**Locking gas spring for a tilting steering column**

**Who and why**
- Drivers of different heights share our utility vehicles and need to reset the wheel quickly.
- The strut holds the column at any tilt. The driver presses a hand lever on the strut, moves the wheel and lets go, and the strut locks there by itself.
- While released, it pushes the column up.

**Volume and cost**
- 20,000 a year.
- Middle price: a sound vehicle part, not a showpiece.

**Fits to**
- Two parallel M8 bolts, one in the frame and one in the column.
- Bolt centres run from 220 to 260 mm. The strut needs at least 3 mm to spare at each end.
- Bracket slots: 6.5 mm wide at the frame, 12.5 mm at the column. Each is 12 mm deep beyond the bolt centre, and its cheeks reach 8 mm back toward the strut.

**Targets**
- Push-out force: 200 to 350 N over the whole travel at 20 °C, rising by no more than 40% from out to in.
- Released with no load, it extends no faster than 120 mm/s.
- Locked, it holds 1,100 N pushed or pulled, from -20 to 60 °C.
- It relocks unaided over the same temperatures.
- Hand force on the lever: 30 N at most. A careless 120 N must not bend it.
- Body no more than 34 mm across. Lever no more than 65 mm from the strut's axis.
- Mass: 0.5 kg at most.

**Use and surroundings**
- Works in any attitude.
- Dust and splashed mud.
- May be left locked at any length while it warms to 60 °C.
- 20,000 adjustments in its life.

**Open**
- Processes and suppliers.

---

## What the column asks for

The bolts need 40 mm of travel plus a reserve. I take 49.8 mm, with eye centres from 216 to 265.8 mm.

The lock decides more than the spring does. I size the load path for 1,200 N both ways and the lever for 150 N, a little above the brief. A third load comes from heat: oil shut in while the strut warms must have a way out.

## Where to lock

| Option | At the brief's limits | Result |
|---|---|---|
| Clamp on the rod | 1,100 N / 0.12 friction = 9.2 kN of grip, on a rod that may be oily | too much for a 30 N hand |
| Valved piston in gas | with 40 mm of gas each side, 1,100 N moves it about 13 mm | wheel feels loose |
| Valved piston in oil, gas behind | oil cannot cross the piston | chosen |

A free surface between gas and oil works in only one attitude, so a floating piston parts them.

## Bore and rod settle each other

Pushed, the lock holds until the load exceeds gas pressure times the bore's area. The push-out force is the same pressure times the rod's area. Cooling to -20 °C leaves about 0.83 of the charge (estimate, with oil shrinkage), so 1,100 N cold needs 1,325 N at 20 °C. The force then rises by about 22% from out to in.

| Rod / bore, mm | Outcome |
|---|---|
| 10 / 20 | 42 bar; about 400 N closed: over 350 N |
| 12 / 25 | 27 bar; about 370 N closed: over 350 N |
| 8 / 25 | an M8x1 thread leaves 0.1 mm of wall round the valve's 6.5 mm gland |
| 10 / 25 | 31.5 bar; about 300 N closed: chosen |

The charge is 31.5 bar with the rod out: 3.15 MPa x 77.9 mm² = 245 N. The gas column shortens from 44.8 to 36.9 mm, which gives 38.5 bar and 300 N with the rod in. A cup in the floating piston supplies 4.1 mm of that column.

## A valve that shuts itself and relieves itself

A pin with a 5 mm land sits in an O-ring in the piston. Its 4 mm stem runs through a second O-ring into the hollow rod. Pressure on the stem's section closes it.

The land is wider than the stem, so rod-side pressure lifts it at 25 / (25 - 16) = 2.8 times gas pressure. At 60 °C with the rod in, the gas is at about 46 bar. The valve then lifts at 128 bar, plus about 37 bar for the O-rings' friction. The stem's back-up ring drags too, on 12.6 mm² at a friction of about 0.05: (4.6 MPa x 19.6 mm² + 26 N) / (7.1 - 0.6 mm²) = 18 MPa, or 180 bar. Equal diameters would give no relief.

At relief the seat seal carries about 134 bar. A 5.1 mm lip would leave a gap of 0.05 mm a side, or 0.1 mm if the pin lies to one side: at the edge for a 90 Shore ring. The valve's lift would not clear a groove wide enough for a back-up ring, so the lip is reamed to 5.04 mm. That leaves 0.02 mm a side, and 0.04 mm at worst.

The stem seal, only 80 Shore, holds the full 180 bar across 0.05 mm a side, and the guide seal across 0.075 mm; the piston seal has 134 bar across 0.1 mm. A ring forced into its gap loses the oil and the lock, so a PTFE back-up ring closes the gap behind each of these three. The piston's and the guide's are scarf-cut, to open over their lands; the stem's drops in from the rod's end and stays whole.

Full lift is 2.8 mm. It opens about 3 mm² at the piston's lip, so the 1.4 mm throttle hole (1.5 mm²) in the valve bush sets the speed.

## Getting the hand's push into the rod

A 3 mm release pin runs through the rod to a lever across the release head. A pivot pin would add a part and a cross hole. Instead the lever's tip rocks in a slot, 7.7 mm off the axis. The hand acts 50 mm from that point. As the lever leans over, the ratio falls from about 6 to 4.5. The lever goes in through keyholes, and the screwed-in rod then blocks its way back. The rod's end also stops its swing.

M10x1 threads let the head be screwed on until the pin just touches the lever; a jam nut holds that setting. The rod turns freely in the tube, so the eyes still line up.

## Closing the tube's mouth

The mouth holds a stop spacer, rod guide and end washer between a rolled bead and a rolled rim. A screwed gland would need a thicker tube. At full length the piston's collar meets the spacer. Fully in, the jam nut meets the washer's steel nose, which stands 0.3 mm through the cap, so the plastic takes no load.

At 180 bar the tube's hoop stress is 18 x 26.5 / (2 x 1.5) = 159 MPa, against 235 MPa yield. The rolled rim carries 18 MPa x 413 mm² = 7.4 kN; its bending strength isn't shown and must be worked out before release.

## Pieces at 20,000 a year

This volume suits bar lathes, small press tools and simple moulds.

| Piece | Material | Process and what it asks |
|---|---|---|
| Tube | S235 | drawn 28 x 1.5 tube, faced, rolled shut, painted |
| Bottom plug | C10C | cold-headed; no undercut, weldable |
| Base eye | S235 | stamped, drilled, painted; round corners |
| Rod | C45 | thick tube turned, threaded, ground, hard chromed |
| Pistons, rod guide | 6061-T6 | turned, the valve's lip reamed; standard seal grooves |
| Valve bush | brass C360 | turned, drilled; alike from both ends |
| Valve pin | stainless 303 | turned; ramps that spare the O-rings |
| Release pin | C45 | wire cut, crowned, tip hardened |
| Stop spacer | S235 | stamped, tumbled |
| End washer | C10C | cold-headed, zinc plated; round edge for the rim |
| Release head | 11SMnPb30 | turned, tapped, milled, painted |
| Lever | C45 | bar sawn, flats milled, hardened, zinc flake |
| Cap, grip | PP | moulded; the grip straight onto the lever |

Bought: M10x1 thin nut, polyurethane U-cup 10 x 18 x 5, lined bush 10 x 12 x 10, split PTFE guide ring, three PTFE back-up rings, two of them scarf-cut, and five NBR O-rings.

## Assembly without a filling port

1. Weld eye to plug and plug to tube; wash and leak-test.
2. Put seat seal and valve bush into the piston. Slide the U-cup over a sleeve onto the rod's piston end, then add spacer, back-up ring and stem seal. Screw the rod into the piston against the valve bush, with thread locker.
3. Add valve pin, release pin, piston seal, its back-up ring on the gas side, and guide ring. Slide the guide on from the head end, with its back-up ring toward the head.
4. Fill the tube with nitrogen at about 9 bar and shut it in with the floating piston.
5. Evacuate the rod group, meter in the oil and press the group home, with the end washer behind the guide. The oil's volume places the floating piston.
6. Roll bead and rim, check the force, paint, then fit cap and nut.
7. Put the lever into the head, screw the head on, set and jam it. Test force and lock.

## Check against the brief

| Target | Verdict |
|---|---|
| Bolt centres 220 to 260 mm, 3 mm spare | met: 4.0 and 5.8 mm spare |
| M8 bolts, bracket slots | met: 8.2 mm holes; eyes 6 and 12 mm thick; shoulder 9 mm back; at most 10.5 mm beyond the bolt |
| 200 to 350 N at 20 °C | not shown: the gas gives 245 to 300 N, but the moving seals' friction comes off it, and over 45 N would be a miss; work it out, and ease the piston seal's squeeze if need be |
| Rise up to 40% | met: 22%, or 27% with 45 N of friction |
| Up to 120 mm/s | to be tested; estimate 70 mm/s, and at most about 105 mm/s at 60 °C |
| Lock 1,100 N | met by estimate: 1,280 N pushed and 1,710 N pulled, at -20 °C with the rod out; to be tested |
| Relocks unaided | missed: at -20 °C pressure may close the valve with only 5 N over its seals' friction; it needs the spring below |
| Hand force up to 30 N | to be tested with the spring below; estimate (4.6 MPa x 19.6 mm² + 26 N seal friction + 10 N spring) / 4.5 = 28 N, at 60 °C under full push, which takes the pressure off the stem's back-up ring; friction at lever and pin comes on top, and if it costs the hand over 2 N, the lever must grow, with 8 mm free |
| 120 N on the lever | met: about 370 MPa at 150 N, against at least 490 MPa yield in hardened and tempered C45 |
| Body 34 mm, lever 65 mm | met: 30 mm over the cap, 57 mm |
| 0.5 kg | met: 0.40 kg with oil |
| Any attitude | met: the floating piston parts gas and oil |
| Warming while locked | to be tested; by estimate the valve relieves at about 180 bar, or 195 bar with the spring below, and the close lip and back-up rings keep the seals out of their gaps; the rim's strength is open |
| Dust, mud, 20,000 adjustments | to be tested, with the wiper and shield below |
| Middle price | not costed; needs suppliers' quotes |

Not acceptable as it stands; the model still lacks the changes named here:
- **Relocking cold.** Pressure gives 2.61 MPa x 12.6 mm² = 33 N against an estimated 23 to 28 N of seal friction, with 2 N of it from the stem's back-up ring. A valve that sticks open leaves the wheel loose while driving. Before release, a spring of up to 10 N must be added to help it shut, with a deeper recess in the piston to hold it. The spring's rate, its seat behind the valve's disc and the recess's depth have to be worked out: with the rod in, only 5 mm parts the piston from the floating piston at 20 °C, and less in the cold. The spring raises the relief by up to 10 N / 6.5 mm² = 15 bar, to 195 bar, which puts 172 MPa in the tube and 8.1 kN on the rim.
- **Dirt.** The cap covers the rolled mouth, but the rod has no separate wiper, and mud can enter the head's slots and jam the release pin. The end washer must take a wiper and the slots a shield; neither is in the model yet.

Trade-offs I accept:
- **Hot force.** At 60 °C with the rod in, the push is 4.6 MPa x 77.9 mm² = 358 N.
- **Lever.** Its loose slots let it rattle slightly.

design.py (build123d, millimetres) builds the pieces and their assembly, and ends with product, the parts list, where each made piece names the folder of its shop programs. Its other words: bodies: what moves as one, the first standing still; joins: how the copies of a body hold; joints: a tree, each at 0 in the pose drawn; holds_by: the pair that keeps a setting, or hand, or load; flexible: thin and springy; stops: copies that meet at the end of a range; followers: pushed along until they touch; order: each copy with the way it comes from, and how far; show: about six seconds of the product at work; stands: false if it is held, hung or bolted down; mounted: what a wall, door or bench holds; set: formed after fitting; tube: a soft hose that may be pinched shut; part_of: the larger machine; yearly: how many are made in a year; spec: the ratings, loads, sizes and flows of such a product.

FILE: design.py
"""Locking gas spring: one tube, oil-locked, with a lever-worked valve in its piston."""
from math import cos, pi, radians, sin, sqrt, tan

from build123d import *

# Tube, bottom and base eye
TUBE_D, TUBE_L, TUBE_END_R = 28, 152, 1
WALL = 1.5
BORE = TUBE_D - 2 * WALL
RIM_D, RIM_R, BEAD_R, BEAD_DEPTH = 20, 1.6, 2, 1  # rim and bead, rolled round the seal pack
PLUG_SEAT, PLUG_D, PLUG_T = 25.5, 25.4, 3.5  # no port: the gas goes in before the tube is shut
BOSS_D, NECK_D, BOSS_H = 15, 9, 2.5
EYE_L, EYE_W, EYE_T, EYE_CORNER, EYE_R = 33, 16, 6, (3, 4), 3
EYE_HOLE, EYE_HOLE_AT, HOLE_CHAMFER = 8.2, 22.5, 0.3  # both eyes pivot on M8 bolts

# Cap
CAP_D, CAP_L, CAP_WALL, CAP_R, CAP_DRAFT = 30, 31, 0.7, 2.7, 0.65
CAP_HOLE, CAP_CATCH, CAP_BEAD_SHIFT = 18.8, 0.3, 0.6  # its snap bead bears on the far edge of the tube's bead

# Seal pack
WASHER_D, WASHER_HOLE, WASHER_T = 24.8, 10.5, 2.5
WASHER_NOSE, NOSE_L = 18.4, 2.5  # the nose stands through the cap, so that the nut stops on steel
SPACER_D, SPACER_HOLE, SPACER_T = 24.7, 12, 2.5
GUIDE_D, GUIDE_RING_AT = 24.85, 10.5
SEAL_D, SEAL_H, SEAL_GROOVE = 18, 5, 6  # U-cup 10 x 18 x 5
LINER_D, LINER_L = 12, 10  # wrapped bush 10 x 12 x 10
GUIDE_L = SEAL_GROOVE + LINER_L
RING_D, RING_CORD, RING_ROOT, RING_GROOVE = 20, 2.5, 20.8, 3.3  # O-ring 20 x 2.5, stretched 4 % and squeezed 16 %
BACK_D, BACK_T, BACK_SLIT = 24.96, 1.2, 0.5  # PTFE back-up ring, on the side of the guide and piston seals away from the shut-in oil; its scarf cut is drawn straight
EDGE, LEAD_IN = 0.3, 0.5  # small and large edge breaks

# Pistons
PISTON_D, PISTON_T, PISTON_L, COLLAR_D, PISTON_RING_AT = 24.8, 12, 28.5, 16, 9.2
BAND_ROOT, BAND_T, BAND_W, BAND_GAP, BAND_GROOVE, BAND_AT = 21.9, 1.53, 3.9, 1.5, 4.1, 3.15  # ISO 10766 guide ring: it takes the side load
RECESS_D, RECESS_L = 11, 4.5  # shields the open valve's disc from the floating piston
FLOAT_L, FLOAT_CUP_D, FLOAT_CUP_L, FLOAT_X = 10, 18, 8, 38

# Valve: pushing the pin draws its land out of the seat seal, and oil passes the throttle.
# The land is wider than the stem, so shut-in oil on the rod side lifts it too: the relief for heat and overload.
LAND_D, STEM_D, STEM_CORD, STEM_BORE, STEM_BORE_L = 5, 4, 1.5, 4.1, 8  # the stem's bore is cut with its gland
SEAT_GLAND, STEM_GLAND, GLAND_L, GLAND_LEAD = 7.5, 6.5, 2, 0.4  # O-rings 5 x 1.5 and 4 x 1.5, squeezed 17 %
STEM_BACK_D, STEM_BACK_T = 4.04, 1  # PTFE back-up ring behind the stem seal, which lengthens its gland
LIP_D, LIP_T, LIP_CHAMFER, LIP_EDGE = 5.04, 1.2, 0.9, 0.1  # reamed close round the land: it backs the seat seal at relief
BUSH_D, BUSH_BORE, BUSH_L, BUSH_GROOVE_D, BUSH_LAND = 8.9, 5.3, 8, 7.5, 1.5  # alike from both ends
THROTTLE_D, CROSS_D, CROSS_AT = 1.4, 2, 13.5
DISC_D, DISC_T, VALVE_L, RAMP, STEM_TIP, TIP_L = 8, 1.5, 18.5, 1.4, 3.2, 1
LAND_L = LIP_T + GLAND_L  # shut, the land spans the seat seal's gland
PIN_D, PIN_BORE, PIN_L, CROWN_R = 3, 3.3, 99.5, 3  # the release pin runs in grease and just touches the lever

# Rod, nut and release head
THREAD_D, PITCH = 10, 1  # M10 x 1
TAP_DRILL, THREAD_CHAMFER = THREAD_D - PITCH, 0.6
ROD_D = 9.96  # 10 f7 with its chrome
ROD_L, ROD_THREADS, PISTON_TAP = 102.5, (14.5, 18), 16.5  # both taps go over 3 pitches past the rod's end
NUT_AF, NUT_T = 17, 5  # DIN 439; jammed against the head, it keeps the lever set to the pin
HEAD_D, HEAD_L, HEAD_X = 17, 40, 169
HEAD_TAP, HEAD_BORE_L, HEAD_POINT = 16, 23, TAP_DRILL / 2 / tan(radians(70))
FLATS_AF, FLATS_L, HEAD_HOLE_AT = 12, 16, 33
SLOT_W, SLOT_R, SLOT_END = 4, 1.5, 22
NEAR_KEYHOLE = (8, 10.5, SLOT_END)  # diameter, centre, end of its slot
FAR_KEYHOLE = (6.5, 9, 21.1)  # the lever rests on this slot's end

# Lever and grip, measured from the lever's tip
LEVER_D, LEVER_L, LEVER_T, LEAN, SWING = 5.5, 62, 3.7, 4, 17
PIVOT_AT, PIVOT_Y, PIVOT_BACK = 0.5, 7.7, 3  # the tip rocks in the near slot's end: from the tip, the axis and that end
LEVER_FLATS = [(0, 5.2), (11.7, 18.2), (41, 59)]  # for both slots, with the round between caught in the bore, and to key the grip
GRIP_AT, GRIP_L, GRIP_W, GRIP_CROWN, GRIP_R, GRIP_DRAFT = 36.5, 28.5, 27, 1, 3.5, 2
GRIP_SPINE, GRIP_EDGE, GRIP_FLUTE = 2.5, 3.5, 0.8
GRIP_SECTIONS = [(-1, 20.5, 10.5), (10, 21, 10), (29, 28.5, 9)]  # place, width, thickness


def flank_x(angle, y=0, gap=0):
    """Where a point lies that is y from the rod's axis and gap from the lever's pressing flank, at this lean."""
    return PIVOT_X - (LEVER_D / 2 + gap + (y + PIVOT_Y) * sin(radians(angle))) / cos(radians(angle))


# Places along the axis, from the tube's closed end
AXIS_Z = CAP_D / 2
CAP_X = TUBE_L + CAP_WALL - CAP_L
WASHER_X = TUBE_L - WALL - WASHER_T
GUIDE_X = WASHER_X - GUIDE_L
SPACER_X = GUIDE_X - SPACER_T
BEAD_CENTRE = TUBE_D / 2 - BEAD_DEPTH + BEAD_R
BEAD_X = SPACER_X - sqrt((BEAD_R + WALL) ** 2 - (BEAD_CENTRE - SPACER_D / 2) ** 2)
PIVOT_X = HEAD_X + SLOT_END - PIVOT_BACK
ROD_X = flank_x(LEAN + SWING, y=ROD_D / 2 - THREAD_CHAMFER) - ROD_L  # the rod's end stops the lever
BUSH_X = ROD_X - BUSH_L
VALVE_X = BUSH_X - LAND_L
PISTON_X = VALVE_X - RECESS_L
STROKE_IN, STROKE_OUT = HEAD_X - NUT_T - WASHER_X - WASHER_T - NOSE_L, SPACER_X - PISTON_X - PISTON_L
VALVE_LIFT = flank_x(LEAN, gap=CROWN_R) - flank_x(LEAN + SWING, gap=CROWN_R)
FLOAT_RATIO = (ROD_D / BORE) ** 2  # the floating piston makes room for the rod
ON_BASE = (Align.CENTER, Align.CENTER, Align.MIN)

# Fills: nitrogen behind the floating piston, hydraulic oil on both sides of the piston
CHARGE_BAR, HAND_N = 31.5, 150  # at 20 C it pushes 245 N with the rod out, 300 N with the rod in
LOCK_N = 1200  # from -20 to 60 C; with the rod out it holds 1540 N pushed and 2060 N pulled at 20 C, 1280 and 1710 N at -20 C
GAS_L = FLOAT_X - PLUG_T + FLOAT_CUP_L * (FLOAT_CUP_D / BORE) ** 2
CLOSED_BAR = (CHARGE_BAR + 1) * (GAS_L + STROKE_OUT * FLOAT_RATIO) / (GAS_L - STROKE_IN * FLOAT_RATIO) - 1
RELEASE_N = CLOSED_BAR / 10 * pi / 4 * LAND_D**2  # at most: under the full push load
PEAK_BAR = 180  # rod side, fully in at 60 C: the valve lifts at 2.8 times the gas's 46 bar, plus its seals' friction


def round_stock(d, z0, z1, mode=Mode.ADD):
    with Locations((0, 0, z0)):
        Cylinder(d / 2, z1 - z0, align=ON_BASE, mode=mode)


def bore(d, z0, z1):
    round_stock(d, z0, z1, Mode.SUBTRACT)


def taper(d0, d1, z0, z1, mode=Mode.ADD):
    with Locations((0, 0, z0)):
        Cone(d0 / 2, d1 / 2, z1 - z0, align=ON_BASE, mode=mode)


def groove(root_d, middle, width):
    bore(TUBE_D, middle - width / 2, middle + width / 2)
    round_stock(root_d, middle - width / 2, middle + width / 2)


def rims(part, d, *heights):
    """The round edges of diameter d at these heights."""
    return [e for e in part.edges().filter_by(GeomType.CIRCLE) if abs(2 * e.radius - d) < 0.01 and any(abs(e.arc_center.Z - z) < 0.01 for z in heights)]


def corner(sketch, x, y):
    return sketch.vertices().sort_by_distance((x, y))[0]


def make_tube():
    with BuildPart() as tube:
        with BuildSketch(Plane.XZ) as wall:
            Polygon((BORE / 2, 0), (TUBE_D / 2, 0), (TUBE_D / 2, TUBE_L), (RIM_D / 2, TUBE_L), (RIM_D / 2, TUBE_L - WALL), (BORE / 2, TUBE_L - WALL), align=None)
            with Locations((BEAD_CENTRE, BEAD_X)):
                Circle(BEAD_R + WALL)
                Circle(BEAD_R, mode=Mode.SUBTRACT)
            Rectangle(TUBE_D / 2, TUBE_L, align=Align.MIN, mode=Mode.INTERSECT)
            fillet(corner(wall, TUBE_D / 2, TUBE_L), RIM_R + WALL)
            fillet(corner(wall, BORE / 2, TUBE_L - WALL), RIM_R)
            fillet(corner(wall, TUBE_D / 2, 0), TUBE_END_R)
        revolve(axis=Axis.Z)
        bore(PLUG_SEAT, 0, PLUG_T)
    return tube.part


def make_bottom_plug():
    with BuildPart() as plug:
        round_stock(PLUG_D, 0, PLUG_T)
        taper(NECK_D, BOSS_D, -BOSS_H, 0)
    return plug.part


def eye_outline():
    """The base eye's corners, from its welded end toward -x."""
    long, wide = EYE_CORNER
    side = [(0, EYE_W / 2 - wide), (-long, EYE_W / 2), (long - EYE_L, EYE_W / 2), (-EYE_L, EYE_W / 2 - wide)]
    return side + [(x, -y) for x, y in reversed(side)]


def make_base_eye():
    with BuildPart() as eye:
        with BuildSketch() as outline:
            Polygon(*eye_outline(), align=None)
            fillet(outline.vertices(), EYE_R)
        extrude(amount=EYE_T)
        with Locations((-EYE_HOLE_AT, 0, EYE_T), Pos(-EYE_HOLE_AT, 0, 0) * Rot(180, 0, 0)):
            CounterSinkHole(EYE_HOLE / 2, EYE_HOLE / 2 + HOLE_CHAMFER, counter_sink_angle=90)
    return eye.part


def make_cap():
    outer, inner, roof, slope = CAP_D / 2, CAP_D / 2 - CAP_WALL, CAP_L - CAP_WALL, tan(radians(CAP_DRAFT))
    with BuildPart() as cap:
        with BuildSketch(Plane.XZ) as wall:
            with Locations((TUBE_D / 2 - CAP_CATCH + BEAD_R, BEAD_X - CAP_X + CAP_BEAD_SHIFT)):
                Circle(BEAD_R)
            Rectangle(inner + CAP_WALL / 2, CAP_L, align=Align.MIN, mode=Mode.INTERSECT)
            Polygon((inner, 0), (outer, 0), (outer - CAP_L * slope, CAP_L), (CAP_HOLE / 2, CAP_L), (CAP_HOLE / 2, roof), (inner - roof * slope, roof), align=None)
            fillet(corner(wall, outer, CAP_L), CAP_R)
            fillet(corner(wall, inner, roof), CAP_R - CAP_WALL)
        revolve(axis=Axis.Z)
    return cap.part


def make_end_washer():
    with BuildPart() as washer:
        round_stock(WASHER_D, 0, WASHER_T)
        fillet(rims(washer, WASHER_D, WASHER_T), RIM_R)  # the rim is rolled round this edge
        round_stock(WASHER_NOSE, WASHER_T, WASHER_T + NOSE_L)
        Hole(WASHER_HOLE / 2)
    return washer.part


def make_stop_spacer():
    with BuildPart() as spacer:
        round_stock(SPACER_D, 0, SPACER_T)
        Hole(SPACER_HOLE / 2)
    return spacer.part


def make_rod_guide():
    with BuildPart() as guide:
        round_stock(GUIDE_D, 0, GUIDE_L)
        groove(RING_ROOT, GUIDE_RING_AT + BACK_T / 2, RING_GROOVE + BACK_T)
        bore(SEAL_D, 0, SEAL_GROOVE)
        Hole(LINER_D / 2)
        chamfer(rims(guide, GUIDE_D, 0) + rims(guide, SEAL_D, 0) + rims(guide, LINER_D, SEAL_GROOVE), EDGE)
    return guide.part


def make_floating_piston():
    with BuildPart() as piston:
        round_stock(PISTON_D, 0, FLOAT_L)
        groove(RING_ROOT, FLOAT_L / 2, RING_GROOVE)
        bore(FLOAT_CUP_D, 0, FLOAT_CUP_L)
        chamfer(rims(piston, PISTON_D, 0, FLOAT_L), EDGE)
    return piston.part


def make_piston():
    with BuildPart() as piston:
        round_stock(PISTON_D, 0, PISTON_T)
        round_stock(COLLAR_D, PISTON_T, PISTON_L)
        groove(BAND_ROOT, BAND_AT, BAND_GROOVE)
        groove(RING_ROOT, PISTON_RING_AT - BACK_T / 2, RING_GROOVE + BACK_T)
        Hole(LIP_D / 2)
        bore(RECESS_D, 0, RECESS_L)
        shoulder = RECESS_L + LAND_L
        bore(SEAT_GLAND, shoulder - GLAND_L, shoulder)
        taper(SEAT_GLAND, LAND_D + 2 * STEM_CORD, shoulder - GLAND_LEAD, shoulder, Mode.SUBTRACT)
        bore(TAP_DRILL, shoulder, PISTON_L)
        bore(THREAD_D, PISTON_L - PISTON_TAP, PISTON_L)
        chamfer(rims(piston, LIP_D, RECESS_L), LIP_CHAMFER)
        chamfer(rims(piston, LIP_D, RECESS_L + LIP_T), LIP_EDGE)
        chamfer(rims(piston, PISTON_D, 0, PISTON_T) + rims(piston, COLLAR_D, PISTON_L) + rims(piston, THREAD_D, PISTON_L), EDGE)
        with Locations(Plane.ZY.shift_origin((0, 0, CROSS_AT))):
            Cylinder(CROSS_D / 2, COLLAR_D, align=ON_BASE, mode=Mode.SUBTRACT)
    return piston.part


def make_valve_bush():
    with BuildPart() as bush:
        round_stock(BUSH_D, 0, BUSH_L)
        groove(BUSH_GROOVE_D, BUSH_L / 2, BUSH_L - 2 * BUSH_LAND)
        Hole(BUSH_BORE / 2)
        with Locations(Plane.ZY.shift_origin((0, 0, BUSH_L / 2))):
            Cylinder(THROTTLE_D / 2, BUSH_D, align=ON_BASE, mode=Mode.SUBTRACT)
    return bush.part


def make_valve_pin():
    with BuildPart() as pin:
        round_stock(DISC_D, -DISC_T, 0)
        round_stock(LAND_D, 0, LAND_L)
        taper(LAND_D, STEM_D, LAND_L, LAND_L + RAMP)
        round_stock(STEM_D, LAND_L + RAMP, VALVE_L - TIP_L)
        taper(STEM_D, STEM_TIP, VALVE_L - TIP_L, VALVE_L)
    return pin.part


def make_release_pin():
    with BuildPart() as pin:
        with BuildSketch(Plane.XZ):
            with Locations((0, PIN_L - CROWN_R)):
                Circle(CROWN_R)
            Rectangle(PIN_D / 2, PIN_L - CROWN_R, align=Align.MIN)
            Rectangle(PIN_D / 2, PIN_L, align=Align.MIN, mode=Mode.INTERSECT)
        revolve(axis=Axis.Z)
        chamfer(rims(pin, PIN_D, 0), EDGE)
    return pin.part


def make_rod():
    with BuildPart() as rod:
        round_stock(ROD_D, 0, ROD_L)
        Hole(PIN_BORE / 2)
        bore(STEM_BORE, 0, STEM_BORE_L)
        bore(STEM_GLAND, 0, GLAND_L + STEM_BACK_T)
        taper(STEM_D + 2 * STEM_CORD, STEM_GLAND, 0, GLAND_LEAD, Mode.SUBTRACT)
        chamfer(rims(rod, ROD_D, 0, ROD_L), THREAD_CHAMFER)
    return rod.part


def make_release_head():
    with BuildPart() as head:
        round_stock(HEAD_D, 0, HEAD_L)
        chamfer(rims(head, HEAD_D, 0, HEAD_L), LEAD_IN)
        bore(TAP_DRILL, 0, HEAD_BORE_L)
        taper(TAP_DRILL, 0, HEAD_BORE_L, HEAD_BORE_L + HEAD_POINT, Mode.SUBTRACT)
        bore(THREAD_D, 0, HEAD_TAP)
        for side, (key_d, key_at, slot_end) in ((1, NEAR_KEYHOLE), (-1, FAR_KEYHOLE)):
            with BuildSketch(Plane.XZ):  # keyhole
                with Locations((0, (key_at + slot_end) / 2)):
                    RectangleRounded(SLOT_W, slot_end - key_at, SLOT_R)
                with Locations((0, key_at)):
                    Circle(key_d / 2)
            extrude(amount=side * HEAD_D, mode=Mode.SUBTRACT)
            with Locations((0, side * (FLATS_AF + HEAD_D) / 2, HEAD_L - FLATS_L)):
                Box(HEAD_D, HEAD_D, FLATS_L, align=ON_BASE, mode=Mode.SUBTRACT)
            with Locations(Pos(0, side * FLATS_AF / 2, HEAD_HOLE_AT) * Rot(-side * 90, 0, 0)):
                CounterSinkHole(EYE_HOLE / 2, EYE_HOLE / 2 + HOLE_CHAMFER, counter_sink_angle=90)
    return head.part


def make_lever():
    with BuildPart() as lever:
        round_stock(LEVER_D, 0, LEVER_L)
        for start, end in LEVER_FLATS:
            with Locations((0, 0, start)), GridLocations(0, LEVER_T + LEVER_D, 1, 2):
                Box(LEVER_D, LEVER_D, end - start, align=ON_BASE, mode=Mode.SUBTRACT)
    return lever.part


def make_grip():
    with BuildPart() as grip:
        for z, width, thick in GRIP_SECTIONS:
            with BuildSketch(Plane.XY.offset(GRIP_AT + z)):
                with BuildLine():  # a quarter: spine, hollow flank and edge
                    spine, edge = (thick / 2 - EDGE, GRIP_SPINE / 2), (GRIP_EDGE / 2, width / 2 - LEAD_IN)
                    TangentArc((thick / 2, 0), spine, tangent=(0, 1))
                    SagittaArc(spine, edge, GRIP_FLUTE)
                    TangentArc((0, width / 2), edge, tangent=(1, 0))
                    mirror(about=Plane.XZ)
                    mirror(about=Plane.YZ)
                make_face()
        loft()
        with BuildSketch(Plane.YZ) as outline:  # drafted ends, the far one crowned
            with BuildLine():
                half, far = GRIP_W / 2, GRIP_AT + GRIP_L - GRIP_CROWN
                Polyline((half, far), (half, GRIP_AT), (-half, GRIP_AT), (-half, far))
                SagittaArc((-half, far), (half, far), GRIP_CROWN)
            make_face()
            fillet(outline.vertices().group_by(Axis.Y)[-1], GRIP_R)
        extrude(amount=GRIP_W / 4, both=True, taper=GRIP_DRAFT, mode=Mode.INTERSECT)
        add(make_lever(), mode=Mode.SUBTRACT)
    return grip.part


def make_nut():
    with BuildPart() as nut:
        with BuildSketch():
            RegularPolygon(NUT_AF / 2, 6, major_radius=False)
        extrude(amount=NUT_T)
        with BuildSketch(Plane.XZ):
            rise = NUT_T / 2 / tan(radians(30))
            Polygon((THREAD_D / 2, 0), (NUT_AF / 2, 0), (NUT_AF / 2 + rise, NUT_T / 2), (NUT_AF / 2, NUT_T), (THREAD_D / 2, NUT_T), align=None)
        revolve(axis=Axis.Z, mode=Mode.INTERSECT)
    return nut.part


def make_rod_seal():
    r, w, h = THREAD_D / 2, (SEAL_D - THREAD_D) / 2, SEAL_H
    lip = [(0.3, 1), (0.12, 1), (0, 0.82), (0.05, 0.4), (0.02, 0.06), (0.07, 0)]
    with BuildPart() as seal:
        with BuildSketch(Plane.XZ):
            Polygon(*[(r + u * w, v * h) for u, v in [(0.5, 0.55), *lip, *[(1 - u, v) for u, v in reversed(lip)]]], align=None)
        revolve(axis=Axis.Z)
    return seal.part


def make_guide_bush():
    with BuildPart() as bush:
        round_stock(LINER_D, 0, LINER_L)
        Hole(THREAD_D / 2)
    return bush.part


def make_o_ring(d, cord):
    with BuildPart() as ring:
        Torus((d + cord) / 2, cord / 2)
    return ring.part


def make_guide_ring():
    with BuildPart() as ring:
        round_stock(BAND_ROOT + 2 * BAND_T, -BAND_W / 2, BAND_W / 2)
        Hole(BAND_ROOT / 2)
        Box(BORE, BAND_GAP, BAND_W, align=(Align.MIN, Align.CENTER, Align.CENTER), mode=Mode.SUBTRACT)
    return ring.part


def make_back_up_ring(inner, outer, thick, slit=0):
    with BuildPart() as ring:
        round_stock(outer, 0, thick)
        Hole(inner / 2)
        if slit:
            Box(outer, slit, thick, align=(Align.MIN, Align.CENTER, Align.MIN), mode=Mode.SUBTRACT)
    return ring.part


def on_axis(x, way=1):
    return Location((x, 0, AXIS_Z), (0, 90 * way, 0))

if __name__ == "__main__":
    big_ring = make_o_ring(RING_D, RING_CORD)
    big_back_up = make_back_up_ring(RING_ROOT, BACK_D, BACK_T, BACK_SLIT)
    lever_place = Pos(PIVOT_X, -PIVOT_Y, AXIS_Z) * Rot(0, 0, LEAN) * Location((0, -PIVOT_AT, 0), (-90, 0, 0))
    assembly = Compound(children=[
        on_axis(0) * make_tube(),  # Tube-1
        on_axis(0) * make_bottom_plug(),  # Bottom plug-1
        Location((-BOSS_H, EYE_T / 2, AXIS_Z), (90, 0, 0)) * make_base_eye(),  # Base eye-1
        on_axis(FLOAT_X) * make_floating_piston(),  # Floating piston-1
        on_axis(FLOAT_X + FLOAT_L / 2) * big_ring,  # Floating piston seal-1
        on_axis(PISTON_X) * make_piston(),  # Piston-1
        on_axis(PISTON_X + PISTON_RING_AT) * big_ring,  # Piston seal-1
        on_axis(PISTON_X + PISTON_RING_AT - RING_GROOVE / 2 - BACK_T) * big_back_up,  # Piston back-up ring-1
        on_axis(PISTON_X + BAND_AT) * make_guide_ring(),  # Guide ring-1
        on_axis(BUSH_X - GLAND_L / 2) * make_o_ring(LAND_D, STEM_CORD),  # Seat seal-1
        on_axis(BUSH_X) * make_valve_bush(),  # Valve bush-1
        on_axis(ROD_X + GLAND_L / 2) * make_o_ring(STEM_D, STEM_CORD),  # Stem seal-1
        on_axis(ROD_X + GLAND_L) * make_back_up_ring(STEM_BACK_D, STEM_GLAND, STEM_BACK_T),  # Stem back-up ring-1
        on_axis(VALVE_X) * make_valve_pin(),  # Valve pin-1
        on_axis(VALVE_X + VALVE_L) * make_release_pin(),  # Release pin-1
        on_axis(ROD_X) * make_rod(),  # Rod-1
        on_axis(SPACER_X) * make_stop_spacer(),  # Stop spacer-1
        on_axis(GUIDE_X) * make_rod_guide(),  # Rod guide-1
        on_axis(GUIDE_X + SEAL_GROOVE, -1) * make_rod_seal(),  # Rod seal-1
        on_axis(GUIDE_X + SEAL_GROOVE) * make_guide_bush(),  # Guide bush-1
        on_axis(GUIDE_X + GUIDE_RING_AT) * big_ring,  # Guide seal-1
        on_axis(GUIDE_X + GUIDE_RING_AT + RING_GROOVE / 2) * big_back_up,  # Guide back-up ring-1
        on_axis(WASHER_X) * make_end_washer(),  # End washer-1
        on_axis(CAP_X) * make_cap(),  # Cap-1
        on_axis(HEAD_X - NUT_T) * make_nut(),  # Jam nut-1
        on_axis(HEAD_X) * make_release_head(),  # Release head-1
        lever_place * make_lever(),  # Lever-1
        lever_place * make_grip(),  # Grip-1
    ])


def thread(male, z0, z1):
    return {"male": male, "d": THREAD_D, "pitch": PITCH, "from": [0, 0, z0], "to": [0, 0, z1]}


def put(name, way=1, travel=30):
    return {"put": [name], "from": [way, 0, 0], "travel": travel}

def slide(name, on, moves, x, travel, **more):
    return {"name": name, "type": "slide", "on": on, "moves": moves, "at": [x, 0, AXIS_Z], "axis": [1, 0, 0], "range": travel, **more}


def length(mm):
    return {"stroke": mm, "float": mm * FLOAT_RATIO}


def o_ring(d, cord):
    return {"bought": f"ORING {d}x{cord}", "material": "rubber NBR"}  # the large ones and the seat seal 90 Shore A, the stem seal 80


def back_up(size, grams):
    return {"bought": f"PTFE back-up ring {size}", "material": "PTFE", "finish": "white plastic", "grams": grams, "flexible": True}


BIG_RING = o_ring(RING_D, RING_CORD)
BIG_BACK_UP = back_up("20.8 x 25 x 1.2, scarf-cut", 0.46)
product = {
    "name": "Locking gas spring with release lever",
    "yearly": 20000,
    "pieces": {
        "Tube": {"folder": "tube", "material": "mild steel S235", "finish": "black paint", "set": True},
        "Bottom plug": {"folder": "bottom_plug", "material": "cold-heading steel C10C", "finish": "black paint"},
        "Base eye": {"folder": "base_eye", "material": "mild steel S235", "finish": "black paint"},
        "Cap": {"folder": "cap", "material": "PP", "finish": "black plastic"},
        "End washer": {"folder": "end_washer", "material": "cold-heading steel C10C", "finish": "zinc steel"},
        "Stop spacer": {"folder": "stop_spacer", "material": "mild steel S235", "finish": "steel"},
        "Rod guide": {"folder": "rod_guide", "material": "aluminium 6061-T6", "finish": "aluminium"},
        "Floating piston": {"folder": "floating_piston", "material": "aluminium 6061-T6", "finish": "aluminium"},
        "Piston": {"folder": "piston", "material": "aluminium 6061-T6", "finish": "aluminium", "threads": [thread(False, PISTON_L - PISTON_TAP, PISTON_L)]},
        "Valve bush": {"folder": "valve_bush", "material": "brass C360", "finish": "brass"},
        "Valve pin": {"folder": "valve_pin", "material": "stainless steel 303", "finish": "stainless steel"},
        "Release pin": {"folder": "release_pin", "material": "steel C45", "finish": "zinc steel"},
        "Rod": {"folder": "rod", "material": "steel C45", "finish": "chrome", "threads": [thread(True, 0, ROD_THREADS[0]), thread(True, ROD_L - ROD_THREADS[1], ROD_L)]},
        "Release head": {"folder": "release_head", "material": "free-cutting steel 11SMnPb30", "finish": "black paint", "threads": [thread(False, 0, HEAD_TAP)]},
        "Lever": {"folder": "lever", "material": "steel C45", "finish": "blackened steel"},  # black zinc flake
        "Grip": {"folder": "grip", "material": "PP", "finish": "black plastic"},
        "Jam nut": {"bought": "thin hexagon nut DIN 439 M10x1", "material": "steel", "finish": "blackened steel", "threads": [thread(False, NUT_T, 0)]},  # black zinc
        "Guide ring": {"bought": "split piston guide ring ISO 10766, 25 x 21.9 x 4", "material": "PTFE", "finish": "brown plastic", "grams": 1, "flexible": True},
        "Rod seal": {"bought": "hydraulic rod seal 10 x 18 x 5, polyurethane u-cup, 400 bar", "material": "polyurethane 93 shore a", "finish": "blue", "grams": 0.84},
        "Guide bush": {"bought": "wrapped composite bush 10 x 12 x 10", "material": "mild steel strip with sintered bronze and PTFE lining", "finish": "tin-plated steel", "grams": 2.59},
        "Floating piston seal": BIG_RING, "Piston seal": BIG_RING, "Guide seal": BIG_RING,
        "Piston back-up ring": BIG_BACK_UP, "Guide back-up ring": BIG_BACK_UP, "Stem back-up ring": back_up("4 x 6.5 x 1, uncut", 0.04),
        "Seat seal": o_ring(LAND_D, STEM_CORD), "Stem seal": o_ring(STEM_D, STEM_CORD),
    },
    "bodies": {
        "tube": ["Tube-1"],
        "floating piston": ["Floating piston-1", "Floating piston seal-1"],
        "rod": ["Rod-1", "Piston-1", "Piston seal-1", "Guide ring-1", "Seat seal-1", "Valve bush-1", "Stem seal-1", "Piston back-up ring-1", "Stem back-up ring-1", "Jam nut-1", "Release head-1"],
        "valve pin": ["Valve pin-1"],
        "release pin": ["Release pin-1"],
        "lever": ["Lever-1", "Grip-1"],
    },
    "joins": [
        ["Bottom plug-1", "Tube-1", "weld"],  # TIG, gas-tight
        ["Base eye-1", "Bottom plug-1", "weld"],  # resistance butt weld on the boss
        ["Guide bush-1", "Rod guide-1", "press"],
        ["Rod-1", "Piston-1", "glue"],  # thread locker and 3 Nm against the valve bush, by two nuts locked on the rod and a pin in the oil hole
        ["Tube-1", "End washer-1", "stake"],  # bead and rim are rolled round the whole seal pack
        ["Cap-1", "Tube-1", "snap"],
        ["Grip-1", "Lever-1", "overmould"],
    ],
    "joints": [
        slide("stroke", "tube", "rod", GUIDE_X, [-STROKE_IN, STROKE_OUT], after={"lever": SWING}, holds_by=["Piston seal-1", "Tube-1"]),  # held by the oil that this seal and the valve shut in
        slide("float", "tube", "floating piston", FLOAT_X, [-STROKE_IN * FLOAT_RATIO, STROKE_OUT * FLOAT_RATIO], holds_by="load"),  # it has no stops: the oil couples it to the stroke
        slide("valve", "rod", "valve pin", BUSH_X, [-VALVE_LIFT, 0], holds_by="load"),
        slide("release", "rod", "release pin", ROD_X, [-VALVE_LIFT, 0], holds_by="load"),
        {"name": "lever", "type": "hinge", "on": "rod", "moves": "lever", "at": [PIVOT_X, -PIVOT_Y, AXIS_Z], "axis": [0, 0, 1], "range": [0, SWING], "holds_by": "hand"},  # no pin: the tip rocks in its slot
    ],
    "followers": [  # no spring: the pressure on the valve pin returns both, and the lever
        {"joint": "release", "between": ["Release pin-1", "Lever-1"], "toward": 1},
        {"joint": "valve", "between": ["Valve pin-1", "Release pin-1"], "toward": 1},
    ],
    "stops": [
        {"joint": "stroke", "at": STROKE_OUT, "between": ["Piston-1", "Stop spacer-1"]},
        {"joint": "stroke", "at": -STROKE_IN, "between": ["Jam nut-1", "End washer-1"]},
        {"joint": "lever", "at": 0, "between": ["Lever-1", "Release head-1"]},
        {"joint": "lever", "at": SWING, "between": ["Lever-1", "Rod-1"]},
    ],
    "order": [
        {"group": "bottom", "steps": [{"put": ["Bottom plug-1"]}, put("Base eye-1", -1)]},
        {"put": ["Tube-1"]}, put("@bottom", -1),
        {"group": "floating piston", "steps": [{"put": ["Floating piston-1"]}, put("Floating piston seal-1")]},
        {"group": "rod", "steps": [
            {"put": ["Piston-1"]}, put("Seat seal-1"), put("Valve bush-1"),
            {"group": "sealed rod", "steps": [
                {"put": ["Rod-1"]}, put("Rod seal-1", -1, 70),  # by itself and heel first, over a thin sleeve that covers the thread
                put("Stop spacer-1", -1, 70), put("Stem back-up ring-1", -1), put("Stem seal-1", -1)]},
            put("@sealed rod"), put("Valve pin-1", -1), put("Release pin-1", 1, ROD_L), put("Piston seal-1", -1), put("Piston back-up ring-1", -1), put("Guide ring-1", -1),
            {"group": "guide", "steps": [{"put": ["Rod guide-1"]}, put("Guide bush-1", -1), put("Guide seal-1", -1), put("Guide back-up ring-1")]},
            put("@guide", 1, 60)]},
        # A filling head seals on the tube's mouth and leads the O-rings in. It shuts nitrogen in under the floating piston,
        # evacuates the rod group with its valve held open, and meters in the oil, which sets the floating piston's depth.
        put("@floating piston", 1, TUBE_L),
        # The gas holds the rod out, and piston, spacer, guide and washer against the head's ram, while bead and rim are rolled.
        put("@rod", 1, TUBE_L), put("End washer-1", 1, 60),
        put("Cap-1", 1, 60), put("Jam nut-1"),  # after painting
        {"group": "head", "steps": [
            {"put": ["Release head-1"]},
            {"group": "lever", "steps": [{"put": ["Lever-1"]}, {"put": ["Grip-1"], "from": [-sin(radians(LEAN)), cos(radians(LEAN)), 0], "travel": 30}]},  # moulded in place
            {"put": ["@lever"], "path": [[NEAR_KEYHOLE[1] + LEVER_D / 2 - SLOT_END, 0, 0], [-25 * tan(radians(LEAN)), 25, 0]]}]},
        put("@head"),
    ],
    "show": [
        {"move": {"lever": SWING}, "seconds": 0.6}, {"move": length(STROKE_OUT), "seconds": 1.5}, {"move": {"lever": 0}, "seconds": 0.6},
        {"move": {"lever": SWING}, "seconds": 0.8}, {"move": length(0), "seconds": 1.8}, {"move": {"lever": 0}, "seconds": 0.6},
    ],
    "spec": {
        "grams": 400,  # with 25 g of oil
        "work": [{"drive": "lever", "by": "hand", "out": "valve", "travel": 2.5, "newtons": RELEASE_N}],
        "loads": [{"in": "Tube-1", "bar": PEAK_BAR}, {"joint": "lever", "newtons": HAND_N},
                  *[{"on": "Release head-1", "newtons": LOCK_N, "way": [way, 0, 0], "at": [HEAD_X + HEAD_HOLE_AT, 0, AXIS_Z]} for way in (-1, 1)]],
        "flows": [{"of": "hydraulic oil", "bar": CLOSED_BAR, "in": [PISTON_X - 8, 0, AXIS_Z], "out": [SPACER_X - 20, 0, AXIS_Z + 9],
                   "open": {"lever": SWING}, "shut": {"lever": 0}, "bore": 0.8}],
    },
    "stands": False,
    "mounted": ["Base eye-1"],  # it pivots on a bolt in the frame, the head on one in the column
    "part_of": "tilting steering column",
}
